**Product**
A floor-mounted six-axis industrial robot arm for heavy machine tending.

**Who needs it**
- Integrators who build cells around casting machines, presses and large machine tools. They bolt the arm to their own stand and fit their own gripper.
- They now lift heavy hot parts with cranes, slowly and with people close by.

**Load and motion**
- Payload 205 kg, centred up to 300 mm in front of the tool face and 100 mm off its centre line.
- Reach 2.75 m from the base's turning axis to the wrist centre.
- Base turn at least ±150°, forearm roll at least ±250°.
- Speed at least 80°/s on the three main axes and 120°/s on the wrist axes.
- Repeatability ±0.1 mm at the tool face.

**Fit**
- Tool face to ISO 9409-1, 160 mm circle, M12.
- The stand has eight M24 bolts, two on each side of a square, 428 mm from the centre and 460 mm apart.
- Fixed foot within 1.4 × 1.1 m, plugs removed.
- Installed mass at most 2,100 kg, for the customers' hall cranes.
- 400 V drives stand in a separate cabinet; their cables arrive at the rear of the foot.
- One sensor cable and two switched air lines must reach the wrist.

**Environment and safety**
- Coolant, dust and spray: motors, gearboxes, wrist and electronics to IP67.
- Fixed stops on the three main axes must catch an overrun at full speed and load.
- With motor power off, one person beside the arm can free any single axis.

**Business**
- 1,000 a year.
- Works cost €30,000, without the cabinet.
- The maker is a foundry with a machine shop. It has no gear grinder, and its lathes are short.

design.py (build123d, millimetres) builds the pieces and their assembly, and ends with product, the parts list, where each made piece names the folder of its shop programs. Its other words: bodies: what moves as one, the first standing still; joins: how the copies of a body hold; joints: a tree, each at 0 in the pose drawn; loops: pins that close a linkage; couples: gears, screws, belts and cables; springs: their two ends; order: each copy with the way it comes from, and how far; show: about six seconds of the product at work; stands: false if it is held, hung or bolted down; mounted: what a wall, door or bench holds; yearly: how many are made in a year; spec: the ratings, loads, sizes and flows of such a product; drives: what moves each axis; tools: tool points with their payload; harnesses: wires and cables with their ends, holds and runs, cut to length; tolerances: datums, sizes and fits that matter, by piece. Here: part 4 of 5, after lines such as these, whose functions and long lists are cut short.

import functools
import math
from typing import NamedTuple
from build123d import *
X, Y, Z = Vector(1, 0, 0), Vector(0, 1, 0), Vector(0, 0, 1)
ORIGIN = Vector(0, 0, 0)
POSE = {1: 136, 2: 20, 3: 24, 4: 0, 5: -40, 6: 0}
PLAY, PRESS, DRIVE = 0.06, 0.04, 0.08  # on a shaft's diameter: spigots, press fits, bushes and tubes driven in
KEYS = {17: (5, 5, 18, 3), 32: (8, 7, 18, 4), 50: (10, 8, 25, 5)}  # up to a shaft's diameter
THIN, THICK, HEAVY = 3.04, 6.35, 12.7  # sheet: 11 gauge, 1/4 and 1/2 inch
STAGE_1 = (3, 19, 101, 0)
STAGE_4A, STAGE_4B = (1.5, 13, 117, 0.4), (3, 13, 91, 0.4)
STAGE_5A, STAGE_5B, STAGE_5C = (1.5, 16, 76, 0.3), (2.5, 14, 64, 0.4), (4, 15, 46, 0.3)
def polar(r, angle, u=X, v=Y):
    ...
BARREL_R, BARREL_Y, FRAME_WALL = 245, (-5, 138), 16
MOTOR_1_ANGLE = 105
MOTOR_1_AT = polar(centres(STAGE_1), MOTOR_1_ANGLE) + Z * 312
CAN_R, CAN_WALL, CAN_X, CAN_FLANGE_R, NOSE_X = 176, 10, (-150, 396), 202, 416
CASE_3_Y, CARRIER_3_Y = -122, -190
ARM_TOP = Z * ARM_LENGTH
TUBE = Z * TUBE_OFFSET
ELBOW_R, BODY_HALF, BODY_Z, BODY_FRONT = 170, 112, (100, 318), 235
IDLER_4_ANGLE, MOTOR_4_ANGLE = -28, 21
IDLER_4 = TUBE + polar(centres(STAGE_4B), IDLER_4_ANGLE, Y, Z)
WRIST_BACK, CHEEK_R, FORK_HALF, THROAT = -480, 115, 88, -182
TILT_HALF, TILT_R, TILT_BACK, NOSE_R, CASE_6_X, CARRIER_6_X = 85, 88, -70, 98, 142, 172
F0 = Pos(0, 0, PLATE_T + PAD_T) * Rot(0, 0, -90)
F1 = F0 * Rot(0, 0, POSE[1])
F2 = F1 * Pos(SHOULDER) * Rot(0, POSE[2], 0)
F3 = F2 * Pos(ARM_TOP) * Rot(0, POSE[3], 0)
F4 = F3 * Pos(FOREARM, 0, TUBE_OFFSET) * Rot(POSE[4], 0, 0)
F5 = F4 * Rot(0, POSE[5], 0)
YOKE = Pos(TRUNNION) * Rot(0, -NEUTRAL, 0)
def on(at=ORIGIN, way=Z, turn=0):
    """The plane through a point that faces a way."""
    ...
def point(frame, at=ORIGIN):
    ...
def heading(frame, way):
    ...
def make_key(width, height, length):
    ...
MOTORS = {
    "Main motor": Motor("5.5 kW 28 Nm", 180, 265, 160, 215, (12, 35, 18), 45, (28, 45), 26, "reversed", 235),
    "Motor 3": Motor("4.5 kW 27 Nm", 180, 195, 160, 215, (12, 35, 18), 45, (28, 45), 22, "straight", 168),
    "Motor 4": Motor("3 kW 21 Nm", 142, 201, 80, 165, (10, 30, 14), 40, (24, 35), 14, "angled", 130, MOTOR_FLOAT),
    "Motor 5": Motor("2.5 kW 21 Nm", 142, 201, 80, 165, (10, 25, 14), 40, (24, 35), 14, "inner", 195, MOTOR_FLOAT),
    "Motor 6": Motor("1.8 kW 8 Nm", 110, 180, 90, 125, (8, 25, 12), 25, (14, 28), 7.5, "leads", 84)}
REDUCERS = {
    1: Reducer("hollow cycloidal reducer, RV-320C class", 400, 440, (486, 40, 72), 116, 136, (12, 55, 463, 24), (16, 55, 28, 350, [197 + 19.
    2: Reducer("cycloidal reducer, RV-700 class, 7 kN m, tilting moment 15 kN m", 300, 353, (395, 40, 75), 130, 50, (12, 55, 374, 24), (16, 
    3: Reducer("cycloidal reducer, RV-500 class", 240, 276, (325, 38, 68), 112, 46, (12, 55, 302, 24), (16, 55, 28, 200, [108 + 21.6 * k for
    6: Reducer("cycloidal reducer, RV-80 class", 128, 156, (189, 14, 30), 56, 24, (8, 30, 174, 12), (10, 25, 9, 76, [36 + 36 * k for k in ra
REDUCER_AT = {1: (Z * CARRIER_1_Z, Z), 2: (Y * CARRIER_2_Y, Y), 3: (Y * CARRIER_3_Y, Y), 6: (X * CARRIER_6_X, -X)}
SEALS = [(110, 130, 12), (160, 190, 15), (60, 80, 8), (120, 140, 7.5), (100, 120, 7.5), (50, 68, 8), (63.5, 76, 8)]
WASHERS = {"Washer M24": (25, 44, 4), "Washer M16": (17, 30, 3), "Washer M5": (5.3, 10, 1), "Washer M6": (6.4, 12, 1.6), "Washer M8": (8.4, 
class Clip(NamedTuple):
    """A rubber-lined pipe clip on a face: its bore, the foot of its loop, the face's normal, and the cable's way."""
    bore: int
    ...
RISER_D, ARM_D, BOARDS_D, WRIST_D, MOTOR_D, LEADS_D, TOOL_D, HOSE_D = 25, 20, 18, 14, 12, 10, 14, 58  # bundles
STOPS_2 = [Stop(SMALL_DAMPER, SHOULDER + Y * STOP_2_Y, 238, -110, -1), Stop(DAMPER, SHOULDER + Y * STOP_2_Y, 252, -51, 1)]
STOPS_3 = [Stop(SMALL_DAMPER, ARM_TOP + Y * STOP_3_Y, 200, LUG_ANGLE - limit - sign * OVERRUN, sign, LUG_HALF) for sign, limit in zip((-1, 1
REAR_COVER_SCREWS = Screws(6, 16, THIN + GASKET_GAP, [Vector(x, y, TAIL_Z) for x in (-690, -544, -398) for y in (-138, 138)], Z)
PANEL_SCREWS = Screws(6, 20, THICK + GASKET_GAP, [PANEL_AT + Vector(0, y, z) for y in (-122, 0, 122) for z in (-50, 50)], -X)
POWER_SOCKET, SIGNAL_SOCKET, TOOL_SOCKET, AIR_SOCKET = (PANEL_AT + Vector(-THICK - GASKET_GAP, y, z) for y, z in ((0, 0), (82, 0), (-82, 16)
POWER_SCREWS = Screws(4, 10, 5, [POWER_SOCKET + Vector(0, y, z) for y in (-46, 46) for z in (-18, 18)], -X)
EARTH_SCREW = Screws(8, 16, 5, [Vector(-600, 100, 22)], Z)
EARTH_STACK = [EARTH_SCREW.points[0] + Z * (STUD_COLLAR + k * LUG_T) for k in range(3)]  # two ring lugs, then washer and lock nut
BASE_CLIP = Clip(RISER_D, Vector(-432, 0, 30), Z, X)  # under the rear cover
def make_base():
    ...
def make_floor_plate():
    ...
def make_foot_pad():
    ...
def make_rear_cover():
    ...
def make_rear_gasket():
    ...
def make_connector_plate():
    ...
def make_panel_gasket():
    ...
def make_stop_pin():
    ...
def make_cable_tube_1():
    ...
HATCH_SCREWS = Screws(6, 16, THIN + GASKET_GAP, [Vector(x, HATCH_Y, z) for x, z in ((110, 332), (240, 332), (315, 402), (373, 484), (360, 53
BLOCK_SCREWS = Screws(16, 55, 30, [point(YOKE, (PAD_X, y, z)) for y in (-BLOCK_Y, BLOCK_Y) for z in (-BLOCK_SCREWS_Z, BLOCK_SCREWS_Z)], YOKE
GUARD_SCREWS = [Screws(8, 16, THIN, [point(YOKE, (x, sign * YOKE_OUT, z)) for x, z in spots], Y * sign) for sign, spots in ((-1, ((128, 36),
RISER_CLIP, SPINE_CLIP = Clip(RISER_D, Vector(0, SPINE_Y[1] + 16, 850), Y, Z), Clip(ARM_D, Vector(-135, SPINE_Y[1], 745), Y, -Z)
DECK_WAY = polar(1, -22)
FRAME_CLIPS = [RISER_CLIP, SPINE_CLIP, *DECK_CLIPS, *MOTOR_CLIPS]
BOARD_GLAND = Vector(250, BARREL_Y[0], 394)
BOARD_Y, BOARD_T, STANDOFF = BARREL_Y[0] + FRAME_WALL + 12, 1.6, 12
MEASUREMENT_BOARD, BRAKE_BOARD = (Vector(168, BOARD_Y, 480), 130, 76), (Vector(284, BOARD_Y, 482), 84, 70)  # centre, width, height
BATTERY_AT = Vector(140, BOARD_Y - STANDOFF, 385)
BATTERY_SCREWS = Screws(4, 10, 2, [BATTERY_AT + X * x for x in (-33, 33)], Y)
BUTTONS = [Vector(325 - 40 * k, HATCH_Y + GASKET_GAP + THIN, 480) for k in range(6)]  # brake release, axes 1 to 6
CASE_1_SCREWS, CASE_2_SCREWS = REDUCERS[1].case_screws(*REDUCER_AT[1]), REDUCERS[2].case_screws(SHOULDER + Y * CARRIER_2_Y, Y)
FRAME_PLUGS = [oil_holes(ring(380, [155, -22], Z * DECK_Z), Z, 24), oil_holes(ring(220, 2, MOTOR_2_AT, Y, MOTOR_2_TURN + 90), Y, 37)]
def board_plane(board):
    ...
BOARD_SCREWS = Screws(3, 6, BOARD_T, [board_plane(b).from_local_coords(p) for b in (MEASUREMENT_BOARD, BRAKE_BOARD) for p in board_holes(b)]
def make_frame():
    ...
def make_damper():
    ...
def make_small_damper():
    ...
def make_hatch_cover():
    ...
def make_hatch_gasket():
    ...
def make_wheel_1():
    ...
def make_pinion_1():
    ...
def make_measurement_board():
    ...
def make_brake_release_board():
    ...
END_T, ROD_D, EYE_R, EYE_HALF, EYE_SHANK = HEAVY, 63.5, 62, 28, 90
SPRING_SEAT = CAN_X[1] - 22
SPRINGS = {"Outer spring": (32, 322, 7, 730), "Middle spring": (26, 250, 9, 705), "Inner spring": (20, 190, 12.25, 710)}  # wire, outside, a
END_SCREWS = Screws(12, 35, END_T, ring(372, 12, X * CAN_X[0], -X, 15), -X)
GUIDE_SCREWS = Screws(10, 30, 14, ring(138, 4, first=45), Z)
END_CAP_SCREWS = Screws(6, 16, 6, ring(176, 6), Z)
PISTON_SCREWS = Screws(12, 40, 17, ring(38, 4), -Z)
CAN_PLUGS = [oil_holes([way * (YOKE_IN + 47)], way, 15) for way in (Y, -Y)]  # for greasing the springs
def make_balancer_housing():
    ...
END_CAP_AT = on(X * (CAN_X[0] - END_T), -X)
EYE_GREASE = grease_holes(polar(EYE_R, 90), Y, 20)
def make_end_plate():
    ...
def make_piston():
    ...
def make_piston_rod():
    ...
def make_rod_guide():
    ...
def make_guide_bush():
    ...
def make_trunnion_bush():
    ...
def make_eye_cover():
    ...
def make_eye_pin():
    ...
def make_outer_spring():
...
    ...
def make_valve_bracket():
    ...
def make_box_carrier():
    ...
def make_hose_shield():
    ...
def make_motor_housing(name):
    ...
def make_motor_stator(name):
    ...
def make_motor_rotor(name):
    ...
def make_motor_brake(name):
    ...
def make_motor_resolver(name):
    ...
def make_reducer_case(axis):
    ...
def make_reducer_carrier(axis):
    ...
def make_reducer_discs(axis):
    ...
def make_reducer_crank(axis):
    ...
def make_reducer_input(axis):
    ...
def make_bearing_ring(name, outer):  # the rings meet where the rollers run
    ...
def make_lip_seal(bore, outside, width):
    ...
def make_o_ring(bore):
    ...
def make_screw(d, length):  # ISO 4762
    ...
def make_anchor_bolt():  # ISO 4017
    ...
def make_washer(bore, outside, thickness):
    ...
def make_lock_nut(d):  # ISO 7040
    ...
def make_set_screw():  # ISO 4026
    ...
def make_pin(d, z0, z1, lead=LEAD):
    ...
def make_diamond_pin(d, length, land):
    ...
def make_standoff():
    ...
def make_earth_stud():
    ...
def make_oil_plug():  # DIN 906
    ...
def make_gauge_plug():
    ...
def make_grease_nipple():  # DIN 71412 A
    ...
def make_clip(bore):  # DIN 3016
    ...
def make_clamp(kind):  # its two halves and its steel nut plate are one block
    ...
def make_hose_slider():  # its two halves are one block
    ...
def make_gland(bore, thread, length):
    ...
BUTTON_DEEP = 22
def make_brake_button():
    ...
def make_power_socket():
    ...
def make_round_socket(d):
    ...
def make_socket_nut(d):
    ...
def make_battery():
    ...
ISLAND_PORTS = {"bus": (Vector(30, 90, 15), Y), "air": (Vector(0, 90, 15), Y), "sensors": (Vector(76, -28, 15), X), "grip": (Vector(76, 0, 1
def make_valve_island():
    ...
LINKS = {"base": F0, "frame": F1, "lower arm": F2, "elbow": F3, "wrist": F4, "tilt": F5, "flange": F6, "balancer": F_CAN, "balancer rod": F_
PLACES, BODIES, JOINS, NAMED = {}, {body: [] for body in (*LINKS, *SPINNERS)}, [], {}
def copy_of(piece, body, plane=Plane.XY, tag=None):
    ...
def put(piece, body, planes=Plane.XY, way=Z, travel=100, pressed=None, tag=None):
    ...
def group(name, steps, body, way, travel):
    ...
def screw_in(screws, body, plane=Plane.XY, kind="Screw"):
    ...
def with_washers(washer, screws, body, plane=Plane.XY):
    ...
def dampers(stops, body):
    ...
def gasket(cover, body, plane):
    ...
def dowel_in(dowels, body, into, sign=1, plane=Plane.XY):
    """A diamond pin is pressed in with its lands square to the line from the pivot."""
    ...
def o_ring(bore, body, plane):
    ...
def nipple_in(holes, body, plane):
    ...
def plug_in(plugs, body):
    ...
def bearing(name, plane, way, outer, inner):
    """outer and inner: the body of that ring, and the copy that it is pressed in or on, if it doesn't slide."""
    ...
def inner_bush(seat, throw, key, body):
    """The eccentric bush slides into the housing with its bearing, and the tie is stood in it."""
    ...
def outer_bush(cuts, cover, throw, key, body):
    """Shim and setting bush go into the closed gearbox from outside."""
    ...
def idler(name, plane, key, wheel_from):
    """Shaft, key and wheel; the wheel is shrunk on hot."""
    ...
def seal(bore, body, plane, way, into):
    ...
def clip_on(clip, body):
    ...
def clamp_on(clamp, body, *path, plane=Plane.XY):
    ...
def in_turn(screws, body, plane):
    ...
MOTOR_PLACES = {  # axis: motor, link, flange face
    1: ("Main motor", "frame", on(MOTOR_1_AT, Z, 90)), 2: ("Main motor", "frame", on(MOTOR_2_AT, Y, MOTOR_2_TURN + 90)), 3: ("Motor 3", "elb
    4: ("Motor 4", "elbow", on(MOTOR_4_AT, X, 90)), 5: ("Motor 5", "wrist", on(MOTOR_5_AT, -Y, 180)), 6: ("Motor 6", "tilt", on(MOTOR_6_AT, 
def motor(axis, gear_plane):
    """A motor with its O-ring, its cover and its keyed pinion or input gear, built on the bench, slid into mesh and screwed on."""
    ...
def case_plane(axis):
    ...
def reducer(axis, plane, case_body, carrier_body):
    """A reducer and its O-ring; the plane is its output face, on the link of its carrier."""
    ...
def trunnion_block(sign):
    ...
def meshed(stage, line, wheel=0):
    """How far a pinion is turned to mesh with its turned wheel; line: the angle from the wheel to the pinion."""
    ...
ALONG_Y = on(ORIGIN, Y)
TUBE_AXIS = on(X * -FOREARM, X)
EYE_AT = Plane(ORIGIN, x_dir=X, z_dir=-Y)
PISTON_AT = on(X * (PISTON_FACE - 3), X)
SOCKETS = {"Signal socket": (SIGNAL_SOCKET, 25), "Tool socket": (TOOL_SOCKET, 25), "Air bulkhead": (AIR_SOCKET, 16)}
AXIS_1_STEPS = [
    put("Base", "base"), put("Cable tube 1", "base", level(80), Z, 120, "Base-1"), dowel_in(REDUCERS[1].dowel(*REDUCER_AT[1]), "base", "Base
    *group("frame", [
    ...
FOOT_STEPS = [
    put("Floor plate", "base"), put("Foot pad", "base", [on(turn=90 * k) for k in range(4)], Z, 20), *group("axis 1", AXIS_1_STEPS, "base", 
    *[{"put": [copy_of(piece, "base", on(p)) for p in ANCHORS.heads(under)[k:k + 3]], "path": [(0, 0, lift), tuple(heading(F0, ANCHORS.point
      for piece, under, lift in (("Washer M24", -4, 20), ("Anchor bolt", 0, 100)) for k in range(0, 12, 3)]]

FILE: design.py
SHOULDER_STEPS = [
    *motor(1, on(MOTOR_1_AT, -Z, -meshed(STAGE_1, MOTOR_1_ANGLE))),
    *group("reducer 2", reducer(2, on(*REDUCER_AT[2]), "frame", "lower arm"), "frame", -Y, 260), screw_in(CASE_2_SCREWS, "frame"), *plug_in(FRAME_PLUGS, "frame"), *motor(2, case_plane(2)),
    *dampers(STOPS_2, "frame"), *[step for clip in FRAME_CLIPS for step in clip_on(clip, "frame")],
    put("Standoff", "frame", [on(p - Y * STANDOFF, Y) for p in BOARD_SCREWS.points], Y, 220),
    put("Measurement board", "frame", board_plane(MEASUREMENT_BOARD), Y, 220), put("Brake release board", "frame", board_plane(BRAKE_BOARD), Y, 220), screw_in(BOARD_SCREWS, "frame"),
    put("Battery", "frame", on(BATTERY_AT, Y), Y, 220), screw_in(BATTERY_SCREWS, "frame"),
    *group("lower arm", [
        put("Lower arm", "lower arm"), dowel_in(REDUCERS[2].dowel(*REDUCER_AT[2]), "lower arm", "Lower arm-1"), dowel_in(REDUCERS[3].dowel(ARM_TOP + Y * CARRIER_3_Y, Y), "lower arm", "Lower arm-1"),
        *dampers(STOPS_3, "lower arm")], "lower arm", -Y, 200),
    screw_in(CARRIER_2_SCREWS, "lower arm")]

BALANCER_STEPS = [
    *group("balancer", [
        put("Balancer housing", "balancer"), *plug_in(CAN_PLUGS, "balancer"),
        *group("guide", [put("Rod guide", "balancer", on(X * NOSE_X, X)), put("Guide bush", "balancer", on(X * (NOSE_X - 90), X), -X, 100, "Rod guide-1"),
                         seal(ROD_D, "balancer", on(X * (NOSE_X + 14), -X), X, "Rod guide-1")], "balancer", X, 110),
        screw_in(GUIDE_SCREWS, "balancer", on(X * NOSE_X, X)), *[put(name, "balancer", on(X * SPRING_SEAT, -X), -X, 560) for name in SPRINGS],
        *group("piston", [put("Piston rod", "balancer rod", PISTON_AT), put("Piston", "balancer rod", PISTON_AT, -X, 40), screw_in(PISTON_SCREWS, "balancer rod", PISTON_AT)], "balancer rod", -X, 640),
        put("Eye stud", "balancer rod", on(X * (26 - EYE_SHANK), X), X, 50),
        *group("eye", [put("Rod eye", "balancer rod", EYE_AT), bearing("Bearing 22210", EYE_AT.offset(-11.5), -Y, ("balancer rod", "Rod eye-1"), ("lower arm", None)),
                       seal(50, "balancer rod", EYE_AT.offset(-26), Y, "Rod eye-1"),
                       *group("eye cover", [put("Eye cover", "balancer rod", EYE_AT.offset(11.5), pressed="Rod eye-1"), seal(50, "balancer rod", on(Y * -26, Y), -Y, "Eye cover-1"),
                                            o_ring(85, "balancer rod", EYE_AT.offset(19.5))], "balancer rod", -Y, 40), nipple_in(EYE_GREASE, "balancer rod", EYE_AT)], "balancer rod", X, 50),
        put("End plate", "balancer", way=-X, travel=40), screw_in(END_SCREWS, "balancer"),
        *[step for sign in (-1, 1) for step in group(f"trunnion block {sign + 2}", trunnion_block(sign), "frame", Y * sign, 70)]], "balancer", -X, 750),
    screw_in(BLOCK_SCREWS, "frame"), put("Eye pin", "lower arm", on(EYE_SCREW.points[0], -Y), -Y, 170), *with_washers("Washer M16", EYE_SCREW, "lower arm"),
    gasket("End cap", "balancer", END_CAP_AT), put("End cap", "balancer", END_CAP_AT, -X, 40), screw_in(END_CAP_SCREWS, "balancer", END_CAP_AT, "Cover screw")]

IDLER_4_TURN = meshed(STAGE_4B, IDLER_4_ANGLE)
ELBOW_STEPS = [
    *group("elbow", [
        put("Elbow housing", "elbow"), bearing("Bearing 32928", on(TUBE + X * 185, X), X, ("elbow", "Elbow housing-1"), ("wrist", "Tube shaft-1")),
        seal(160, "elbow", on(TUBE + X * BODY_FRONT, -X), X, "Elbow housing-1"), put("Tube shaft", "wrist", TUBE_AXIS, X, 450),
        bearing("Bearing 32924", on(TUBE + X * -150, X), -X, ("elbow", "Elbow housing-1"), ("wrist", "Tube shaft-1")),
        *inner_bush(ELBOW_BUSH, THROW_4, "4", "elbow"), *group("idler 4", idler(4, on(IDLER_4, X, IDLER_4_TURN), IDLER_4_KEY, X), "elbow", -X, 130),
        put("Shim 4", "wrist", TUBE_AXIS.offset(WHEEL_4_LIP), -X, 110),
        *group("wheel 4", [put("Wheel 4", "wrist", TUBE_AXIS), put("Cable tube 4", "wrist", TUBE_AXIS, -X, 50, "Wheel 4-1")], "wrist", -X, 110), screw_in(WHEEL_4_SCREWS, "wrist", TUBE_AXIS),
        dowel_in(GEAR_COVER_DOWELS, "elbow", "Elbow housing-1"),
        *group("gear cover", [put("Gear cover", "elbow", GEAR_COVER_AT), seal(60, "elbow", on(CAP_AT.origin, X), -X, "Gear cover-1")], "elbow", -X, 60), screw_in(GEAR_COVER_SCREWS, "elbow", kind="Cover screw"),
        *outer_bush(LID_BUSH, GEAR_COVER_AT, THROW_4, "4", "elbow"),
        *group("reducer 3", reducer(3, on(ARM_TOP + Y * CARRIER_3_Y, Y), "elbow", "lower arm"), "elbow", -Y, 220), screw_in(CASE_3_SCREWS, "elbow"),
        *plug_in(ELBOW_PLUGS, "elbow"), *motor(3, case_plane(3)), *motor(4, on(MOTOR_4_AT, -X, -meshed(STAGE_4A, MOTOR_4_ANGLE, IDLER_4_TURN))), *clip_on(TOP_CLIP, "elbow")], "elbow", Y, 100),
    screw_in(CARRIER_3_SCREWS, "lower arm"),
    *group("arm tube", [put("Arm tube", "wrist", TUBE_AXIS), dowel_in(SHAFT_DOWEL, "wrist", "Arm tube-1", -1, TUBE_AXIS), dowel_in(WRIST_DOWEL, "wrist", "Arm tube-1", 1, TUBE_AXIS)], "wrist", X, 60),
    *in_turn(SHAFT_SCREWS, "wrist", TUBE_AXIS)]

IDLER_5C_TURN = meshed(STAGE_5C, 180, POSE[5])
IDLER_5B_TURN = meshed(STAGE_5B, 180, IDLER_5C_TURN)
WRIST_STEPS = [
    *group("wrist", [
        put("Wrist housing", "wrist"), seal(120, "wrist", on(Y * (FORK_HALF + 0.5), Y), Y, "Wrist housing-1"), seal(100, "wrist", on(Y * -(FORK_HALF + 0.5), -Y), -Y, "Wrist housing-1"),
        put("Gauge plug", "wrist", on(WRIST_GAUGE.points[0], -Y), -Y, 30, "Wrist housing-1"),
        *group("tilt housing", [
            put("Tilt housing", "tilt"), *group("reducer 6", reducer(6, on(*REDUCER_AT[6]), "tilt", "flange"), "tilt", X, 100), screw_in(CASE_6_SCREWS, "tilt"), *motor(6, case_plane(6)),
            gasket("Tilt cover", "tilt", TILT_COVER_AT), put("Tilt cover", "tilt", TILT_COVER_AT, -X, 50), screw_in(TILT_COVER_SCREWS, "tilt"), *plug_in(TILT_PLUGS, "tilt"),
            put("Tool flange", "flange", on(X * CARRIER_6_X, X), X, 30), dowel_in(REDUCERS[6].dowel(*REDUCER_AT[6]), "flange", "Tool flange-1", -1), screw_in(FLANGE_SCREWS, "flange", on(X * CARRIER_6_X, X))], "wrist", X, 280),
        put("Seal sleeve", "tilt", ALONG_Y, Y, 100), bearing("Bearing CRB11020", on(Y * BEARING_5_Y[0], Y), Y, ("wrist", "Wrist housing-1"), ("tilt", "Wheel 5-1")),
        put("Clamp ring", "wrist", ALONG_Y, Y, 100), screw_in(RING_SCREWS, "wrist", ALONG_Y),
        *[step for key, seat in zip(("5c", "5b"), WRIST_BUSHES) for step in inner_bush(seat, Z, key, "wrist")],
        *group("wheel 5", [put("Wheel 5", "tilt", ALONG_Y), dowel_in(WHEEL_5_DOWELS, "tilt", "Wheel 5-1", -1, ALONG_Y)], "wrist", Y, 100), screw_in(WHEEL_5_SCREWS, "tilt", ALONG_Y),
        *group("trunnion", [put("Hollow trunnion", "tilt", on(ORIGIN, -Y)), bearing("Bearing 61920", on(Y * -BEARING_5_Y[0], -Y), Y, ("wrist", None), ("tilt", "Hollow trunnion-1"))], "wrist", -Y, 60),
        screw_in(TRUNNION_5_SCREWS, "tilt", on(ORIGIN, -Y)),
        *group("idler 5b", idler("5b", on(IDLER_5B, Y, IDLER_5B_TURN), IDLER_5B_KEY, -Y), "wrist", Y, 140),
        *group("idler 5c", idler("5c", on(IDLER_5C, Y, IDLER_5C_TURN), IDLER_5C_KEY, Y), "wrist", Y, 140), dowel_in(GEAR_SIDE_DOWELS, "wrist", "Wrist housing-1"),
        put("Wrist gear cover", "wrist", GEAR_SIDE_AT, Y, 80), screw_in(GEAR_SIDE_SCREWS, "wrist"),
        *[step for key, cuts in zip(("5c", "5b"), SIDE_BUSHES) for step in outer_bush(cuts, GEAR_SIDE_AT, Z, key, "wrist")],
        *motor(5, on(MOTOR_5_AT, Y, meshed(STAGE_5A, 180, IDLER_5B_TURN))), *plug_in(WRIST_PLUGS, "wrist"),
        *clip_on(COIL_CLIP, "tilt"), *clip_on(CHEEK_CLIP, "wrist")], "wrist", X, 60),
    *in_turn(WRIST_SCREWS, "wrist", TUBE_AXIS)]

BRACKET_STEPS = [
    *clamp_on(LOW_CLAMP, "lower arm", X * -80, Z * -330, Y * -260), *clamp_on(HIGH_CLAMP, "lower arm", Y * 20, Z * 400), *clamp_on(TUBE_CLAMP, "wrist", Y * 20, X * 160, plane=TUBE_AXIS),
    put("Board gland", "frame", on(BOARD_GLAND, -Y), -Y, 30), put("Socket nut M50", "frame", on(BOARD_GLAND + Y * FRAME_WALL, Y), Y, 220),
    put("Cable bracket", "elbow", way=LUG_WAY, travel=15), screw_in(LUG_SCREWS, "elbow"), *clamp_on(ELBOW_CLAMP, "elbow", LUG_WAY * 30),
    *group("cable guard", [put("Cable guard", "frame"), *[step for clip in BRIDGE_CLIPS for step in (
        *clip_on(clip, "frame"), put("Lock nut M8", "frame", on(clip.screw.points[0] - clip.way * THIN, -clip.way), -clip.way, 400))]], "frame", heading(YOKE, Z), 320),
    *[screw_in(s, "frame") for s in GUARD_SCREWS],
    {"put": [copy_of("Valve bracket", "elbow")], "path": [tuple(heading(F3, move)) for move in (Y * 10, X * 150)]}, screw_in(VALVE_BRACKET_SCREWS, "elbow"),
    put("Valve island", "elbow", on(VALVE_AT, -Y), -Z, 200), screw_in(VALVE_SCREWS, "elbow"),
    *group("connector plate", [put("Connector plate", "base"), put("Power socket", "base", on(POWER_SOCKET, -X), -X, 30), screw_in(POWER_SCREWS, "base"),
                               *[step for name, (at, d) in SOCKETS.items() for step in (put(name, "base", on(at, -X), -X, 30), put(f"Socket nut M{d}", "base", on(at + X * THICK, X), X, 20))],
                               put("Panel gasket", "base", way=X, travel=30)], "base", -X, 50), screw_in(PANEL_SCREWS, "base"),
    gasket("Cable cap", "elbow", CAP_AT),
    *group("cable cap", [put("Cable cap", "elbow", CAP_AT), put("Cap gland", "elbow", on(CAP_AT.from_local_coords(CAP_ENTRY), Y), Y, 30)], "elbow", -X, 30), screw_in(CAP_SCREWS, "elbow", kind="Cover screw"),
    put("Earth stud", "base", on(EARTH_SCREW.points[0]), Z, 150)]

RODS = [on(REAR_GUIDE.centre() + Vector(-BLOCK_T / 2, sign * SLIDE_APART / 2), X) for sign in (1, -1)]
RETRACTOR_STEPS = [
    put("Hose guide", "elbow", REAR_GUIDE.plane), put("Slide rod", "elbow", RODS, X, 40, "Hose guide-1"), put("Hose slider", "hose slider", on(SLIDER_AT, X), X, SLIDE_ROD[1]),
    *[put("Stop sleeve", "elbow", rod.offset(2 * BLOCK_T + SLIDE_STROKE), X, 200, f"Slide rod-{k}") for k, rod in enumerate(RODS, 1)],
    put("Return spring", "elbow", [rod.offset(2 * BLOCK_T) for rod in RODS], X, SLIDE_ROD[1]), put("Hose guide", "elbow", BOX_GUIDE.plane, X, 40, "Slide rod-1")]

CLOSING_STEPS = [
    put("Washer M8", "base", on(EARTH_STACK[2]), Z, 150), put("Lock nut M8", "base", on(EARTH_STACK[2] + Z * WASHERS["Washer M8"][2]), Z, 150),
    put("Rear gasket", "base", travel=20), put("Rear cover", "base", travel=20), screw_in(REAR_COVER_SCREWS, "base", kind="Cover screw"),
    put("Hatch gasket", "frame", way=Y, travel=20),
    *group("hatch cover", [put("Hatch cover", "frame"), put("Brake button", "frame", [on(p, Y) for p in BUTTONS], Y, 30),
                           put("Socket nut M16", "frame", [on(p - Y * THIN, -Y) for p in BUTTONS], -Y, 30)], "frame", Y, 45), screw_in(HATCH_SCREWS, "frame", kind="Cover screw"),
    gasket("Wrist cover", "wrist", CABLE_SIDE_AT),
    *group("wrist cable cover", [put("Wrist cable cover", "wrist", CABLE_SIDE_AT), *clamp_on(WRIST_CLAMP, "wrist", Y * -20)], "wrist", -Y, 60), screw_in(CABLE_SIDE_SCREWS, "wrist"),
    put("Box carrier", "elbow", travel=100), screw_in(CARRIER_SCREWS, "elbow"), put("Hose shield", "elbow", way=Y, travel=140), screw_in(SHIELD_SCREWS, "elbow"),
    *group("hose box", [put("Hose box tray", "elbow", BOX_UNDER), *clamp_on(BOX_CLAMP, "elbow", Z * 60), *group("retractor", RETRACTOR_STEPS, "elbow", Z, 60),
                        screw_in(REAR_GUIDE.screws, "elbow"), screw_in(BOX_GUIDE.screws, "elbow")], "elbow", Z, 60), *with_washers("Washer M6", BOX_SCREWS, "elbow")]

LID_STEPS = [put("Hose box lid", "elbow", BOX_AT, Z, 60), *with_washers("Washer M6", RIM_SCREWS, "elbow", BOX_AT),
             *[put("Lock nut M6", "elbow", on(BOX_AT.from_local_coords(p), -Z), -Z, 20) for p in RIM_SCREWS.points]]

JOINS.append(["Hose guide-2", "Slide rod-2", "press"])


def placed(piece, part):
    return [place * part for place in PLACES[piece]]


if __name__ == "__main__":
    assembly = Compound(children=[
        *placed("Base", make_base()),  # Base
        *placed("Cable tube 1", make_cable_tube_1()),  # Cable tube 1
        *placed("Dowel", make_pin(8, 0, 20)),  # Dowel
        *placed("Diamond pin", make_diamond_pin(8, 20, 1.6)),  # Diamond pin
        *placed("Frame", make_frame()),  # Frame
        *placed("Lip seal 110", make_lip_seal(*SEALS[0])),  # Lip seal 110
        *placed("Bearing 61826 outer ring", make_bearing_ring("Bearing 61826", outer=True)),  # Bearing 61826 outer ring
        *placed("Bearing 61826 inner ring", make_bearing_ring("Bearing 61826", outer=False)),  # Bearing 61826 inner ring
        *placed("Reducer 1 carrier", make_reducer_carrier(1)),  # Reducer 1 carrier
        *placed("Reducer 1 discs", make_reducer_discs(1)),  # Reducer 1 discs
        *placed("Reducer 1 crank", make_reducer_crank(1)),  # Reducer 1 crank
        *placed("Reducer 1 case", make_reducer_case(1)),  # Reducer 1 case
        *placed("Reducer 1 input gear", make_reducer_input(1)),  # Reducer 1 input gear
        *placed("O-ring 435", make_o_ring(435)),  # O-ring 435
        *placed("O-ring 109", make_o_ring(109)),  # O-ring 109
        *placed("O-ring 13", make_o_ring(13)),  # O-ring 13
        *placed("Wheel 1", make_wheel_1()),  # Wheel 1
        *placed("Screw M8x30", make_screw(8, 30)),  # Screw M8x30
        *placed("Screw M12x55", make_screw(12, 55)),  # Screw M12x55
        *placed("Screw M16x55", make_screw(16, 55)),  # Screw M16x55
        *placed("Pipe clip 25", make_clip(25)),  # Pipe clip 25
        *placed("Screw M8x16", make_screw(8, 16)),  # Screw M8x16
        *placed("Stop pin", make_stop_pin()),  # Stop pin
        *placed("Set screw", make_set_screw()),  # Set screw
        *placed("Floor plate", make_floor_plate()),  # Floor plate
        *placed("Foot pad", make_foot_pad()),  # Foot pad
        *placed("Washer M24", make_washer(*WASHERS["Washer M24"])),  # Washer M24
        *placed("Anchor bolt", make_anchor_bolt()),  # Anchor bolt
        *placed("Main motor housing", make_motor_housing("Main motor")),  # Main motor housing
        *placed("Main motor stator", make_motor_stator("Main motor")),  # Main motor stator
        *placed("Main motor rotor", make_motor_rotor("Main motor")),  # Main motor rotor
        *placed("Main motor brake", make_motor_brake("Main motor")),  # Main motor brake
        *placed("Main motor resolver", make_motor_resolver("Main motor")),  # Main motor resolver
        *placed("O-ring 155", make_o_ring(155)),  # O-ring 155
        *placed("Pinion 1", make_pinion_1()),  # Pinion 1
        *placed("Key 8x7x18", make_key(*KEYS[32][:3])),  # Key 8x7x18
        *placed("Main motor cover gasket", make_main_motor_cover_gasket()),  # Main motor cover gasket
        *placed("Main motor cover", make_main_motor_cover()),  # Main motor cover
        *placed("Screw M5x12", make_screw(5, 12)),  # Screw M5x12
        *placed("Screw M12x35", make_screw(12, 35)),  # Screw M12x35
        *placed("Reducer 2 carrier", make_reducer_carrier(2)),  # Reducer 2 carrier
        *placed("Reducer 2 discs", make_reducer_discs(2)),  # Reducer 2 discs
        *placed("Reducer 2 crank", make_reducer_crank(2)),  # Reducer 2 crank
        *placed("Reducer 2 case", make_reducer_case(2)),  # Reducer 2 case
        *placed("Reducer 2 input gear", make_reducer_input(2)),  # Reducer 2 input gear
        *placed("O-ring 348", make_o_ring(348)),  # O-ring 348
        *placed("Oil plug", make_oil_plug()),  # Oil plug
        *placed("Damper", make_damper()),  # Damper
        *placed("Small damper", make_small_damper()),  # Small damper
        *placed("Screw M12x45", make_screw(12, 45)),  # Screw M12x45
        *placed("Pipe clip 20", make_clip(20)),  # Pipe clip 20
        *placed("Standoff", make_standoff()),  # Standoff
        *placed("Measurement board", make_measurement_board()),  # Measurement board
        *placed("Brake release board", make_brake_release_board()),  # Brake release board
        *placed("Screw M3x6", make_screw(3, 6)),  # Screw M3x6
        *placed("Battery", make_battery()),  # Battery
        *placed("Screw M4x10", make_screw(4, 10)),  # Screw M4x10
        *placed("Lower arm", make_lower_arm()),  # Lower arm
        *placed("Twin clamp", make_clamp("Twin clamp")),  # Twin clamp
        *placed("Screw M8x35", make_screw(8, 35)),  # Screw M8x35
        *placed("Balancer housing", make_balancer_housing()),  # Balancer housing
        *placed("Rod guide", make_rod_guide()),  # Rod guide
        *placed("Guide bush", make_guide_bush()),  # Guide bush
        *placed("Lip seal 64", make_lip_seal(*SEALS[6])),  # Lip seal 64
        *placed("Screw M10x30", make_screw(10, 30)),  # Screw M10x30
        *placed("Outer spring", make_outer_spring()),  # Outer spring
        *placed("Middle spring", make_middle_spring()),  # Middle spring
        *placed("Inner spring", make_inner_spring()),  # Inner spring
        *placed("Piston rod", make_piston_rod()),  # Piston rod
        *placed("Piston", make_piston()),  # Piston
        *placed("Screw M12x40", make_screw(12, 40)),  # Screw M12x40
        *placed("Eye stud", make_pin(24, -60, 0)),  # Eye stud
        *placed("Rod eye", make_rod_eye()),  # Rod eye
        *placed("Bearing 22210 outer ring", make_bearing_ring("Bearing 22210", outer=True)),  # Bearing 22210 outer ring
        *placed("Bearing 22210 inner ring", make_bearing_ring("Bearing 22210", outer=False)),  # Bearing 22210 inner ring
        *placed("Lip seal 50", make_lip_seal(*SEALS[5])),  # Lip seal 50
        *placed("Eye cover", make_eye_cover()),  # Eye cover
        *placed("O-ring 85", make_o_ring(85)),  # O-ring 85
        *placed("End plate", make_end_plate()),  # End plate
        *placed("End cap gasket", make_end_cap_gasket()),  # End cap gasket
        *placed("End cap", make_end_cap()),  # End cap
        *placed("Screw M6x16", make_screw(6, 16)),  # Screw M6x16
        *placed("Cover screw M6x16", make_screw(6, 16)),  # Cover screw M6x16
        *placed("Trunnion block", make_trunnion_block()),  # Trunnion block
        *placed("Trunnion bush", make_trunnion_bush()),  # Trunnion bush
        *placed("O-ring 49", make_o_ring(49)),  # O-ring 49
        *placed("Grease nipple", make_grease_nipple()),  # Grease nipple
        *placed("Eye pin", make_eye_pin()),  # Eye pin
        *placed("Washer M16", make_washer(*WASHERS["Washer M16"])),  # Washer M16
        *placed("Screw M16x190", make_screw(16, 190)),  # Screw M16x190
        *placed("Elbow housing", make_elbow_housing()),  # Elbow housing
        *placed("Bearing 32928 outer ring", make_bearing_ring("Bearing 32928", outer=True)),  # Bearing 32928 outer ring
        *placed("Bearing 32928 inner ring", make_bearing_ring("Bearing 32928", outer=False)),  # Bearing 32928 inner ring
        *placed("Lip seal 160", make_lip_seal(*SEALS[1])),  # Lip seal 160
        *placed("Tube shaft", make_tube_shaft()),  # Tube shaft
        *placed("Bearing 32924 outer ring", make_bearing_ring("Bearing 32924", outer=True)),  # Bearing 32924 outer ring
        *placed("Bearing 32924 inner ring", make_bearing_ring("Bearing 32924", outer=False)),  # Bearing 32924 inner ring
        *placed("Bush tie 4", make_bush_tie_4()),  # Bush tie 4
        *placed("Bush tie 5", make_bush_tie_5()),  # Bush tie 5
        *placed("Setting bush", make_setting_bush()),  # Setting bush
        *placed("O-ring 59", make_o_ring(59)),  # O-ring 59
        *placed("Washer M5", make_washer(*WASHERS["Washer M5"])),  # Washer M5
        *placed("Screw M5x20", make_screw(5, 20)),  # Screw M5x20
        *placed("Eccentric bush", make_eccentric_bush()),  # Eccentric bush
        *placed("Bearing 30205 outer ring", make_bearing_ring("Bearing 30205", outer=True)),  # Bearing 30205 outer ring
        *placed("Bearing 30205 inner ring", make_bearing_ring("Bearing 30205", outer=False)),  # Bearing 30205 inner ring
        *placed("Idler shaft 4", make_idler_shaft_4()),  # Idler shaft 4
        *placed("Idler wheel 4", make_idler_wheel_4()),  # Idler wheel 4
        *placed("Shim 4", make_shim_4()),  # Shim 4
        *placed("Wheel 4", make_wheel_4()),  # Wheel 4
        *placed("Cable tube 4", make_cable_tube_4()),  # Cable tube 4
        *placed("Gear cover", make_gear_cover()),  # Gear cover
        *placed("Idler shim", make_idler_shim()),  # Idler shim
        *placed("Lip seal 60", make_lip_seal(*SEALS[2])),  # Lip seal 60
        *placed("Screw M6x25", make_screw(6, 25)),  # Screw M6x25
        *placed("Cover screw M6x25", make_screw(6, 25)),  # Cover screw M6x25
        *placed("Reducer 3 carrier", make_reducer_carrier(3)),  # Reducer 3 carrier
        *placed("Reducer 3 discs", make_reducer_discs(3)),  # Reducer 3 discs
        *placed("Reducer 3 crank", make_reducer_crank(3)),  # Reducer 3 crank
        *placed("Reducer 3 case", make_reducer_case(3)),  # Reducer 3 case
        *placed("Reducer 3 input gear", make_reducer_input(3)),  # Reducer 3 input gear
        *placed("O-ring 271", make_o_ring(271)),  # O-ring 271
        *placed("Motor 3 housing", make_motor_housing("Motor 3")),  # Motor 3 housing
        *placed("Motor 3 stator", make_motor_stator("Motor 3")),  # Motor 3 stator
        *placed("Motor 3 rotor", make_motor_rotor("Motor 3")),  # Motor 3 rotor
        *placed("Motor 3 brake", make_motor_brake("Motor 3")),  # Motor 3 brake
        *placed("Motor 3 resolver", make_motor_resolver("Motor 3")),  # Motor 3 resolver
        *placed("Motor 4 housing", make_motor_housing("Motor 4")),  # Motor 4 housing
        *placed("Motor 4 stator", make_motor_stator("Motor 4")),  # Motor 4 stator
        *placed("Motor 4 rotor", make_motor_rotor("Motor 4")),  # Motor 4 rotor
        *placed("Motor 4 brake", make_motor_brake("Motor 4")),  # Motor 4 brake
        *placed("Motor 4 resolver", make_motor_resolver("Motor 4")),  # Motor 4 resolver
        *placed("O-ring 75", make_o_ring(75)),  # O-ring 75
        *placed("Pinion 4", make_pinion_4()),  # Pinion 4
        *placed("Wrist motor cover gasket", make_wrist_motor_cover_gasket()),  # Wrist motor cover gasket
        *placed("Wrist motor cover", make_wrist_motor_cover()),  # Wrist motor cover
        *placed("Arm tube", make_arm_tube()),  # Arm tube
        *placed("Tube clamp", make_clamp("Tube clamp")),  # Tube clamp
        *placed("Seal washer M8", make_washer(*WASHERS["Seal washer M8"])),  # Seal washer M8
        *placed("Wrist housing", make_wrist_housing()),  # Wrist housing
        *placed("Lip seal 120", make_lip_seal(*SEALS[3])),  # Lip seal 120
        *placed("Lip seal 100", make_lip_seal(*SEALS[4])),  # Lip seal 100
        *placed("Bearing CRB11020 outer ring", make_bearing_ring("Bearing CRB11020", outer=True)),  # Bearing CRB11020 outer ring
        *placed("Bearing CRB11020 inner ring", make_bearing_ring("Bearing CRB11020", outer=False)),  # Bearing CRB11020 inner ring
        *placed("Bearing 61920 outer ring", make_bearing_ring("Bearing 61920", outer=True)),  # Bearing 61920 outer ring
        *placed("Bearing 61920 inner ring", make_bearing_ring("Bearing 61920", outer=False)),  # Bearing 61920 inner ring
        *placed("Tilt housing", make_tilt_housing()),  # Tilt housing
        *placed("Reducer 6 carrier", make_reducer_carrier(6)),  # Reducer 6 carrier
        *placed("Reducer 6 discs", make_reducer_discs(6)),  # Reducer 6 discs
        *placed("Reducer 6 crank", make_reducer_crank(6)),  # Reducer 6 crank
        *placed("Reducer 6 case", make_reducer_case(6)),  # Reducer 6 case
        *placed("Reducer 6 input gear", make_reducer_input(6)),  # Reducer 6 input gear
        *placed("O-ring 151", make_o_ring(151)),  # O-ring 151
        *placed("Motor 6 housing", make_motor_housing("Motor 6")),  # Motor 6 housing
        *placed("Motor 6 stator", make_motor_stator("Motor 6")),  # Motor 6 stator
        *placed("Motor 6 rotor", make_motor_rotor("Motor 6")),  # Motor 6 rotor
        *placed("Motor 6 brake", make_motor_brake("Motor 6")),  # Motor 6 brake
        *placed("Motor 6 resolver", make_motor_resolver("Motor 6")),  # Motor 6 resolver
        *placed("Key 5x5x18", make_key(*KEYS[17][:3])),  # Key 5x5x18
        *placed("Screw M8x25", make_screw(8, 25)),  # Screw M8x25
        *placed("Tilt cover gasket", make_tilt_cover_gasket()),  # Tilt cover gasket
        *placed("Tilt cover", make_tilt_cover()),  # Tilt cover
        *placed("Screw M5x16", make_screw(5, 16)),  # Screw M5x16
        *placed("Tool flange", make_tool_flange()),  # Tool flange
        *placed("Screw M10x25", make_screw(10, 25)),  # Screw M10x25
        *placed("Wheel 5", make_wheel_5()),  # Wheel 5
        *placed("Dowel 12", make_pin(WHEEL_5_DOWELS.d, 0, WHEEL_5_DOWELS.length)),  # Dowel 12
        *placed("Screw M12x70", make_screw(12, 70)),  # Screw M12x70
        *placed("Seal sleeve", make_seal_sleeve()),  # Seal sleeve
        *placed("Clamp ring", make_clamp_ring()),  # Clamp ring
        *placed("Gauge plug", make_gauge_plug()),  # Gauge plug
        *placed("Hollow trunnion", make_hollow_trunnion()),  # Hollow trunnion
        *placed("Screw M8x55", make_screw(8, 55)),  # Screw M8x55
        *placed("Idler shaft 5b", make_idler_shaft_5b()),  # Idler shaft 5b
        *placed("Idler wheel 5b", make_idler_wheel_5b()),  # Idler wheel 5b
        *placed("Idler shaft 5c", make_idler_shaft_5c()),  # Idler shaft 5c
        *placed("Key 10x8x25", make_key(*KEYS[50][:3])),  # Key 10x8x25
        *placed("Idler wheel 5c", make_idler_wheel_5c()),  # Idler wheel 5c
        *placed("Wrist cover gasket", make_wrist_cover_gasket()),  # Wrist cover gasket
        *placed("Wrist gear cover", make_wrist_gear_cover()),  # Wrist gear cover
        *placed("Screw M6x35", make_screw(6, 35)),  # Screw M6x35
        *placed("Motor 5 housing", make_motor_housing("Motor 5")),  # Motor 5 housing
        *placed("Motor 5 stator", make_motor_stator("Motor 5")),  # Motor 5 stator
        *placed("Motor 5 rotor", make_motor_rotor("Motor 5")),  # Motor 5 rotor
        *placed("Motor 5 brake", make_motor_brake("Motor 5")),  # Motor 5 brake
        *placed("Motor 5 resolver", make_motor_resolver("Motor 5")),  # Motor 5 resolver
        *placed("Pinion 5", make_pinion_5()),  # Pinion 5
        *placed("Pipe clip 10", make_clip(LEADS_D)),  # Pipe clip 10
        *placed("Board gland", make_gland(BOARDS_D, 50, FRAME_WALL + 6)),  # Board gland
        *placed("Socket nut M50", make_socket_nut(50)),  # Socket nut M50
        *placed("Cable bracket", make_cable_bracket()),  # Cable bracket
        *placed("Cable guard", make_cable_guard()),  # Cable guard
        *placed("Pipe clip 14", make_clip(TOOL_D)),  # Pipe clip 14
        *placed("Pipe clip 12", make_clip(MOTOR_D)),  # Pipe clip 12
        *placed("Lock nut M8", make_lock_nut(8)),  # Lock nut M8
        *placed("Valve bracket", make_valve_bracket()),  # Valve bracket
        *placed("Valve island", make_valve_island()),  # Valve island
        *placed("Connector plate", make_connector_plate()),  # Connector plate
        *placed("Power socket", make_power_socket()),  # Power socket
        *placed("Signal socket", make_round_socket(25)),  # Signal socket
        *placed("Socket nut M25", make_socket_nut(25)),  # Socket nut M25
        *placed("Tool socket", make_round_socket(25)),  # Tool socket
        *placed("Air bulkhead", make_round_socket(16)),  # Air bulkhead
        *placed("Socket nut M16", make_socket_nut(16)),  # Socket nut M16
        *placed("Panel gasket", make_panel_gasket()),  # Panel gasket
        *placed("Screw M6x20", make_screw(6, 20)),  # Screw M6x20
        *placed("Cover screw M6x20", make_screw(6, 20)),  # Cover screw M6x20
        *placed("Cable cap gasket", make_cable_cap_gasket()),  # Cable cap gasket
        *placed("Cable cap", make_cable_cap()),  # Cable cap
        *placed("Cap gland", make_gland(WRIST_D, 25, 8)),  # Cap gland
        *placed("Earth stud", make_earth_stud()),  # Earth stud
        *placed("Washer M8", make_washer(*WASHERS["Washer M8"])),  # Washer M8
        *placed("Rear gasket", make_rear_gasket()),  # Rear gasket
        *placed("Rear cover", make_rear_cover()),  # Rear cover
        *placed("Hatch gasket", make_hatch_gasket()),  # Hatch gasket
        *placed("Hatch cover", make_hatch_cover()),  # Hatch cover
        *placed("Brake button", make_brake_button()),  # Brake button
        *placed("Wrist cable cover", make_wrist_cable_cover()),  # Wrist cable cover
        *placed("Hose clamp", make_clamp("Hose clamp")),  # Hose clamp
        *placed("Box carrier", make_box_carrier()),  # Box carrier
        *placed("Hose shield", make_hose_shield()),  # Hose shield
        *placed("Screw M6x10", make_screw(6, 10)),  # Screw M6x10
        *placed("Hose box tray", make_hose_box_tray()),  # Hose box tray
        *placed("Hose guide", make_clamp("Hose guide")),  # Hose guide
        *placed("Slide rod", make_pin(SLIDE_ROD[0], 0, SLIDE_ROD[1])),  # Slide rod
        *placed("Hose slider", make_hose_slider()),  # Hose slider
        *placed("Stop sleeve", make_washer(SLIDE_ROD[0] - PRESS, 15, RETURN_FITTED - SLIDE_STROKE)),  # Stop sleeve
        *placed("Return spring", make_return_spring()),  # Return spring
        *placed("Washer M6", make_washer(*WASHERS["Washer M6"])),  # Washer M6
        *placed("Screw M6x12", make_screw(6, 12)),  # Screw M6x12
        *placed("Hose box lid", make_hose_box_lid()),  # Hose box lid
        *placed("Lock nut M6", make_lock_nut(6)),  # Lock nut M6
    ])

# ================================================================ Wiring
# The controller stands in a cabinet of its own; it fuses every rail, and its stop circuit opens the drives' contactors and breaks RELEASE with a bare contact.
# Power socket: 3 x 400 V from six drives (13, 18, 14, 7, 5.5 and 4 A at rated torque, under three times that for seconds),
#   RELEASE (24 V, 4.2 A) and BUTTONS (24 V, 1 A) to the brake release board, which feeds each brake, and one loop through the six PTCs.
#   The board clamps each coil at 33 V as it is switched off, so a brake drops out in about 30 ms.
#   Every wire that shares a sleeve with the phases is insulated for 600 V. Earth goes from the socket's leading contact to the stud, and on to each motor.
# Signal socket: 24 V, 0.3 A and RS-422 to the measurement board, which excites and reads each resolver; 7.2 V from its battery.
# Tool socket and air bulkhead: 24 V, 0.5 A, field bus and air to the valve island, whose hoses and sensor cable end at the wrist; the loop from there belongs to the tool.
MOTOR_WIRES = {1: ("4 mm2 PTFE", 13), 2: ("4 mm2 PTFE", 18), 3: ("4 mm2 PTFE", 14), 4: ("AWG16", 7), 5: ("AWG16", 5.5), 6: ("AWG18", 4)}
EARTH_WIRE, PTC_WIRE, BRAKE_WIRES = "4 mm2 PTFE green-yellow flex 600 V", "AWG24 PTFE white flex 600 V", [f"AWG20 PTFE {colour} flex 600 V" for colour in ("red", "blue")]
BRAKE_AMPS = {1: 0.9, 2: 0.9, 3: 0.9, 4: 0.55, 5: 0.55, 6: 0.4}
LINK_NETS = ["+24V", "GND", "TX_P", "TX_N", "RX_P", "RX_N", "SCREEN"]  # pair by pair
BUS_PINS = (2, 3, 4, 5, 1)  # DeviceNet M12: supply pair, data pair, screen
WRIST_PLUG = ("Mini-Fit 2x4", "Micro-Fit 2x4")
PHASES, EARTH_PIN = {"U": (1, "brown"), "V": (4, "black"), "W": (3, "grey")}, 2  # as in an M23 power insert; A to D count as 5 to 8
RESOLVER_CABLE = "6x0.14 screened robot cable, twisted pairs"
CORE_COLOURS = ["white", "brown", "green", "yellow", "grey", "pink"]
SCREEN = "bare"
THREADED = {"fitted_in_place": True}  # the crimped contacts pass their gland before it is potted, and then get their housing


def resolver_pins(axis):
    """Net and board pin for each pin of a motor's signal socket."""
    place = (axis - 1) % 3
    pairs = enumerate((("EXC", "GND"), (f"SIN{axis}", "VMID"), (f"COS{axis}", "VMID")), 3 * place + 1)
    return [*[core for pin, nets in pairs for core in zip(nets, (pin, pin + 11))], ("SCREEN", (10, 11, 21)[place])]


def led(frame, *points):
    return [list(point(frame, p)) for p in points]


def plugged(copy, by, frame, at, out, row=None, **more):
    return {"on": copy, "by": by, "at": tuple(point(frame, at)), "out": tuple(heading(frame, out)), **({"row": tuple(heading(frame, row))} if row else {}), **more}


def breakout(frame, at, along):
    return {"at": tuple(point(frame, at)), "along": tuple(heading(frame, along).normalized())}


def held(holder, frame, bore=0):
    return {"by": NAMED[holder], **breakout(frame, holder.centre if isinstance(holder, Clip) else holder.centre(bore), holder.along)}


def motor_plug(axis, k):
    name, link, plane = MOTOR_PLACES[axis]
    plug = "lead" if axis == 6 else (WRIST_PLUG if axis == 5 else ("M23 8", "M17 7"))[k]
    return plugged(NAMED["housing", axis], plug, LINKS[link] * plane.location, *MOTORS[name].mouths()[k], Z if axis == 6 else Y, keyed=f"label {axis}", **({"after": "@wrist", **THREADED} if axis == 5 else {}))


def inline_plug(k, out, **more):
    return {"by": WRIST_PLUG[k], "body": "wrist", "at": tuple(point(F4, (-225, -146, 60 * k - 30))), "out": tuple(heading(F4, out)), "row": tuple(heading(F4, Z)), **more}


def covered(cover, *via):
    return {"via": list(via), "cover": cover}


def cores(nets, amps=0.05, pins=range(1, 8)):
    return [[net, str(pin), str(pin), SCREEN if net.endswith("SCREEN") else CORE_COLOURS[k], amps] for k, (net, pin) in enumerate(zip(nets, pins))]


ISLAND = F3 * on(VALVE_AT, -Y).location
MAIN_HARNESS = {
    "name": "Axes 1 to 6", "after": "Earth stud-1",
    "ends": {
        "power": plugged("Power socket-1", "heavy-duty 24", F0, POWER_SOCKET + X * 8, X, Y, amps=25), "signal": plugged("Signal socket-1", "M23 12", F0, SIGNAL_SOCKET + X * 12, X),
        "tool": plugged("Tool socket-1", "M23 6", F0, TOOL_SOCKET + X * 12, X), "air": plugged("Air bulkhead-1", "fitting", F0, AIR_SOCKET + X * 12, X),
        "earth": plugged("Earth stud-1", "ring M8", F0, EARTH_STACK[1], polar(1, -50), Z),
        **{end: {"board": "Measurement board-1", "ref": ref, "keyed": "label " + ref, **THREADED} for end, ref in (("link", "J1"), ("arm resolvers", "J2"), ("wrist resolvers", "J3"))},
        **{end: {"board": "Brake release board-1", "ref": ref, **THREADED} for end, ref in (("release", "J1"), ("brakes", "J2"))},
        **{f"{kind} {axis}": motor_plug(axis, k) if axis < 6 else inline_plug(k, -X, mates=f"Motor 6 leads.{kind} plug", **THREADED) for axis in MOTOR_PLACES for k, kind in enumerate(("motor", "resolver"))},
        "base splice": {"by": "splice", **breakout(F0, (-558, -12, 40), -X)}, "wrist splice": {"by": "splice", "body": "wrist", **breakout(F4, (-490, -10, 0), X)},
        "valves": plugged("Valve island-1", "M12 5", ISLAND, *ISLAND_PORTS["bus"]), "valve air": plugged("Valve island-1", "fitting", ISLAND, *ISLAND_PORTS["air"])},
    "holds": {
        "tail": breakout(F0, (-500, 0, 52), X), "base": held(BASE_CLIP, F0), "fork": breakout(F1, (112, -118, 407), DECK_WAY),
        **{name: held(clip, F1) for name, clip in zip(("riser", "spine", "arch", "deck", "loop", "leads 1", "leads 2"), FRAME_CLIPS)},
        "hatch": {"by": "Board gland-1", **breakout(F1, BOARD_GLAND + Y * 2, Y)}, "boards": breakout(F1, BOARD_GLAND + Y * 55, Y),
        "crown": breakout(F1, (-68, 68, 930), -X), "motors": breakout(F1, SPINE_CLIP.centre - Z * 45, -Z),
        **{name + lane: held(clamp, frame, bore) for name, clamp, frame in (("low", LOW_CLAMP, F2), ("high", HIGH_CLAMP, F2), ("elbow", ELBOW_CLAMP, F3)) for bore, lane in enumerate(("", " tool"))},
        "bridge": held(BRIDGE_CLIPS[0], F1), "guard": held(BRIDGE_CLIPS[1], F1), "island": breakout(F3, (200, 45, 0), (0, 0.9, -0.4)),
        "top": held(TOP_CLIP, F3), "upper": breakout(F3, (140, 60, 336), Y), "cap": {"by": "Cap gland-1", **breakout(F3 * CAP_AT.location, CAP_ENTRY - X * 5, X)},
        "tube": held(TUBE_CLAMP, F4 * TUBE_AXIS.location), "wrist": breakout(F4, (-545, -26, 0), X)},
    "runs": [
        *[[end, length, "tail"] for end, length in (("power", 170), ("signal", 190), ("tool", 195), ("air", 245), ("earth", 140), ("base splice", 63))],
        covered("sleeve", "tail", 69, "base"),
        # Across axis 1 nothing is bound: wires, cables and hose lie loose in a slack braid, and each twists by itself over the 780 that stand along the axis (220 degrees a metre).
        covered("braid", "base", 1260, *led(F0, (-250, 0, 30), (-90, 0, 24), (-12, 0, 80), (0, 0, 200)), *led(F1, (0, 20, 320), (0, 62, 620)), "riser"),
        covered("sleeve", "riser", 118, "crown", 225, *led(F1, (-130, 62, 870)), "spine", 45, "motors", 370, *led(F1, (-105, 60, 560), (-85, 48, 440)), "arch", 180, *led(F1, (-20, -75, 398)), "deck", 48, "fork", 115, "loop",
                925, *led(F1, (195, -290, 410), (235, -315, 540), (300, -335, 720)), *led(F2, (60, -300, 130), (135, -210, 290)), "low", 720, *led(F2, (120, -220, 560), (30, -350, 920)), "high"),
        covered("sleeve", "high", 650, *led(F2, (13, -378, 1160), (15, -425, 1250)), *led(F3, (60, -470, 90), (170, -450, 170)), "elbow"),
        covered("sleeve", "elbow", 415, *led(F3, (215, -240, 190), (165, -150, 320)), "top", 81, "upper"),
        covered("sleeve", "fork", 298, *led(F1, (198, -158, 404), (255, -92, 396)), "hatch", 53, "boards"),
        *[["boards", length, *led(F1, (x, 110, z)), end]
          for end, length, x, z in (("link", 175, 237, 431), ("arm resolvers", 195, 190, 426), ("wrist resolvers", 185, 220, 423), ("release", 170, 277, 426), ("brakes", 165, 258, 423))],
        covered("sleeve", "motors", 240, "leads 1", 365, *led(F1, (-155, 115, 395)), "motor 1"), ["leads 1", 405, *led(F1, (-155, 115, 400)), "resolver 1"],
        covered("sleeve", "motors", 390, *led(F1, (-90, 115, 632), (40, 180, 635)), "leads 2", 180, "motor 2"), ["leads 2", 215, "resolver 2"],
        covered("grey sleeve", "crown", 475, *led(F1, (-230, 70, 915), (-320, 0, 890)), "bridge", 192, *led(F1, (-329, -285, 882)), "guard",
                1180, *led(F1, (-280, -470, 790), (-110, -480, 770), (135, -430, 790)), *led(F2, (0, -345, 130), (125, -245, 290)), "low tool", 720, *led(F2, (105, -245, 560), (0, -355, 920)), "high tool",
                685, *led(F2, (-17, -380, 1160), (-25, -435, 1250)), *led(F3, (50, -505, 70), (205, -480, 140)), "elbow tool", 435, *led(F3, (240, -220, 125), (215, -100, 45)), "island"),
        ["island", 90, "valves"], ["island", 127, "valve air"],
        covered("sleeve", "upper", 565, *led(F3, (170, 150, 325), (255, 165, 220), (275, 155, 50)), "motor 3"), ["upper", 485, *led(F3, (165, 140, 320), (235, 150, 220), (245, 150, 80)), "resolver 3"],
        covered("sleeve", "upper", 285, *led(F3, (160, 150, 338), (185, 200, 298)), "motor 4"), ["upper", 325, *led(F3, (155, 170, 345), (175, 240, 305)), "resolver 4"],
        covered("sleeve", "upper", 690, *led(F3, (95, 150, 340), (-180, 168, 325), (-290, 195, 290), (-312, 165, 212)), "cap", 955, *led(F3, (-298, 25, 200), (-240, -5, 200), (100, 0, 195)), "tube", 45, "wrist"),
        covered("sleeve", "wrist", 370, *led(F4, (-420, -25, -48), (-365, -60, -66), (-360, -115, -72), (-363, -148, -44)), "motor 5"),
        ["wrist", 365, *led(F4, (-420, -25, 48), (-368, -60, 64), (-364, -115, 72), (-365, -146, 44)), "resolver 5"], ["wrist", 60, "wrist splice"],
        *[covered("sleeve", "wrist", 405, *led(F4, (-420, -35, 55 * up), (-352, -70, 76 * up), (-325, -125, 76 * up), (-290, -146, 48 * up)), end) for end, up in (("motor 6", -1), ("resolver 6", 1))]],
    "wires": [
        *[[f"{phase}{axis}", f"power.{3 * axis - 2 + k}", f"motor {axis}.{pin}", f"{gauge} {colour} flex 600 V", amps]
          for axis, (gauge, amps) in MOTOR_WIRES.items() for k, (phase, (pin, colour)) in enumerate(PHASES.items())],
        *[["PE", source, f"motor {axis}.{EARTH_PIN}", MOTOR_WIRES[axis][0] + " green-yellow flex 600 V"] for axis, source in enumerate(["base splice.1"] * 4 + ["wrist splice.1"] * 2, 1)],
        ["PE", "earth.1", "base splice.1", EARTH_WIRE], ["PE", "base splice.1", "wrist splice.1", "AWG16 green-yellow flex 600 V"],
        *[[net, f"power.{18 + pin}", f"release.{pin}", wire + " flex 600 V", amps]
          for pin, (net, wire, amps) in enumerate((("RELEASE", "AWG16 PTFE red", 4.2), ("BUTTONS", "AWG20 PTFE orange", 1), ("0V", "AWG16 PTFE blue", 4.2)), 1)],
        *[[f"BRAKE{axis}", f"brakes.{axis}", f"motor {axis}.5", BRAKE_WIRES[0], amps] for axis, amps in BRAKE_AMPS.items()],
        *[["0V", source, f"motor {axis}.6", BRAKE_WIRES[1], amps]
          for axis, source, amps in ((1, "brakes.7", 1.8), (2, "motor 1.6", 0.9), (3, "brakes.8", 2.4), (4, "motor 3.6", 1.5), (5, "motor 4.6", 0.95), (6, "motor 5.6", 0.4))],
        *[[f"PTC{k}", f"motor {k}.8" if k else "power.22", f"motor {k + 1}.7" if k < 6 else "power.23", PTC_WIRE, 0.01] for k in range(7)]],
    "cables": [
        {"kind": RESOLVER_CABLE, "d": 5, "from": "signal", "to": "link", "cores": cores(LINK_NETS, 0.3)},
        *[{"kind": RESOLVER_CABLE, "d": 5, "from": "arm resolvers" if axis < 4 else "wrist resolvers", "to": f"resolver {axis}",
           "cores": [[net, str(pin), str(k + 1), [*CORE_COLOURS, SCREEN][k], 0.05] for k, (net, pin) in enumerate(resolver_pins(axis))]} for axis in MOTOR_PLACES],
        {"kind": "4x0.25 screened robot cable, twisted pairs", "d": 5.2, "from": "tool", "to": "valves", "cores": cores(["TOOL 24V", "TOOL 0V", "BUS_P", "BUS_N", "TOOL SCREEN"], 0.5, BUS_PINS)},
        {"kind": "PU hose 8x6", "d": 8, "from": "air", "to": "valve air"}]}

COIL_R, COIL_END = 62, 770  # over the range of axis 5 the coil of a turn and a third closes and opens, and isn't twisted
COIL = [polar(COIL_R, a, X, Z) - Y * (TRUNNION_END + 6 + (a - COIL_START) / 20) for a in range(COIL_START - POSE[5] + 45, COIL_END, 45)]
MOTOR_6_LEADS = {
    "name": "Motor 6 leads", "after": "@wrist",
    "ends": {name: end for k, kind in enumerate(("motor", "resolver")) for name, end in ((kind, motor_plug(6, k)), (kind + " plug", inline_plug(k, X, mates=f"Axes 1 to 6.{kind} 6")))},
    "holds": {"trunnion": held(COIL_CLIP, F5), "cheek": held(CHEEK_CLIP, F4)},
    "runs": [*[[kind, length, *led(F5, *[polar(r, a, X, Z) - Y * y for r, a, y in ((14, 170, 123), (42, 215, 141), (60, 265, 134))]), "trunnion"] for kind, length in (("motor", 185), ("resolver", 193))],
             covered("sleeve", "trunnion", 615, *led(F4, *COIL, (0, -150, COIL_R), (-70, -142, 56)), "cheek"), ["cheek", 125, "motor plug"], ["cheek", 90, "resolver plug"]],
    "wires": [[net, f"motor plug.{pin}", f"motor.{pin}", wire, amps] for pin, net, wire, amps in [
        *[(pin, phase + "6", f"AWG18 {colour} flex 600 V", MOTOR_WIRES[6][1]) for phase, (pin, colour) in PHASES.items()], (EARTH_PIN, "PE", "AWG18 green-yellow flex 600 V", 0),
        (5, "BRAKE6", BRAKE_WIRES[0], BRAKE_AMPS[6]), (6, "0V", BRAKE_WIRES[1], BRAKE_AMPS[6]), (7, "PTC5", PTC_WIRE, 0.01), (8, "PTC6", PTC_WIRE, 0.01)]],
    "cables": [{"kind": RESOLVER_CABLE, "d": 5, "from": "resolver plug", "to": "resolver", "cores": cores([net for net, _ in resolver_pins(6)])}]}

OUTLETS = ("sensors", "grip", "let go")
HOSE_WAY = WRIST_CLAMP.along
HOSE_END = WRIST_CLAMP.centre() + HOSE_WAY * 130

TOOL_HARNESS = {
    "name": "Dress pack", "after": "@hose box",
    "ends": {**{name: plugged("Valve island-1", "fitting" if k else "M12 4", ISLAND, *ISLAND_PORTS[name]) for k, name in enumerate(OUTLETS)},
             **{"tool " + name: {"by": "open", "body": "wrist", "at": tuple(point(F4, HOSE_END + HOSE_WAY * 60 + Y * 9 * (k - 1))), "out": tuple(heading(F4, -HOSE_WAY))} for k, name in enumerate(OUTLETS)}},
    "holds": {"outlets": breakout(F3, (390, 115, -150), (0.8, 0.2, 0.6)), "box": held(BOX_CLAMP, F3), "slider": {"by": "Hose slider-1", **breakout(F3, SLIDER_AT, X)},
              "wrist": held(WRIST_CLAMP, F4), "mouth": breakout(F4, HOSE_END, HOSE_WAY)},
    "runs": [
        *[[name, length, "outlets"] for name, length in zip(OUTLETS, (130, 155, 150))], covered("grey sleeve", "outlets", 720, *led(F3, (480, 190, 60), (485, 228, 340)), "box"),
        covered("conduit 44", "box", 1115, *led(F3, (0, 255, 418), (-250, 262, 418), (-376, 132, 419), (-255, 5, 421), (-150, 16, 422)), "slider", 1630, *led(F3, (300, 17, 422), (400, 16, 421)),
                *led(F4, (-620, -130, 140), (-500, -220, 0), (-350, -235, -105), (-200, -212, -100)), "wrist", 130, "mouth"),
        *[["mouth", 62, "tool " + name] for name in OUTLETS]],
    "cables": [{"kind": "4x0.25 screened robot cable", "d": 5.2, "from": "sensors", "to": "tool sensors", "cores": cores(["TOOL 24V", "OPEN", "TOOL 0V", "SHUT"])},
               *[{"kind": "PU hose 6x4", "d": 6, "from": name, "to": "tool " + name} for name in OUTLETS[1:]]]}

EARTH_LEAD = {
    "name": "Earth lead", "after": "Earth stud-1",
    "ends": {"socket": plugged("Power socket-1", "ferrule", F0, POWER_SOCKET + Vector(8, 42.5), X), "stud": plugged("Earth stud-1", "ring M8", F0, EARTH_STACK[0], polar(1, -150), Z)},
    "runs": [["socket", 150, "stud"]], "wires": [["PE", "socket.1", "stud.1", EARTH_WIRE]]}

BUTTON_LEADS = {
    "name": "Brake buttons", "after": "Hatch gasket-1",
    "ends": {"board": {"board": "Brake release board-1", "ref": "J3"},
             **{f"button {axis}": plugged(f"Brake button-{axis}", "JST PH 2", F1, p - Y * BUTTON_DEEP, -Y, X, keyed=f"label {axis}") for axis, p in enumerate(BUTTONS, 1)}},
    "holds": {"fan": breakout(F1, (250, 85, 490), (-0.5, 1, 0))},
    "runs": [covered("sleeve", "board", 68, "fan"), *[covered("twisted", "fan", length, f"button {axis}") for axis, length in enumerate((165, 145, 140, 145, 170, 195), 1)]],
    "wires": [[net, f"board.{axis + 6 * k}", f"button {axis}.{k + 1}", "AWG24 " + colour, 0.01] for axis in BRAKE_AMPS for k, (net, colour) in enumerate(((f"KEY{axis}", "white"), ("0V", "blue")))]}

BATTERY_LEAD = {
    "name": "Battery lead", "after": "Earth stud-1",
    "ends": {"cells": plugged("Battery-1", "lead", F1, BATTERY_AT + Vector(-12, 20, 12), Y, X), "board": {"board": "Measurement board-1", "ref": "J4"}},
    "runs": [covered("twisted", "cells", 130, *led(F1, (118, 75, 430)), "board")],
    "wires": [["BATTERY", "cells.1", "board.1", "AWG24 red", 0.1], ["GND", "cells.2", "board.2", "AWG24 black", 0.1]]}


# ================================================================ Product
ORANGE, GREY, LIGHT_GREY = "#d85a22 paint", "#626a6e paint", "#8e9094 paint"
PAINTED_SCREWS = ("M5x12", "M5x20", "M6x35", "M8x35", "M12x35", "M12x55", "M16x55", "M16x190")  # their heads take the robot's top coat
IRON, ALLOY, GEAR_STEEL, SHEET_STEEL = "ductile iron", "aluminium A356", "case-hardening steel 16MnCr5", "mild steel S235"
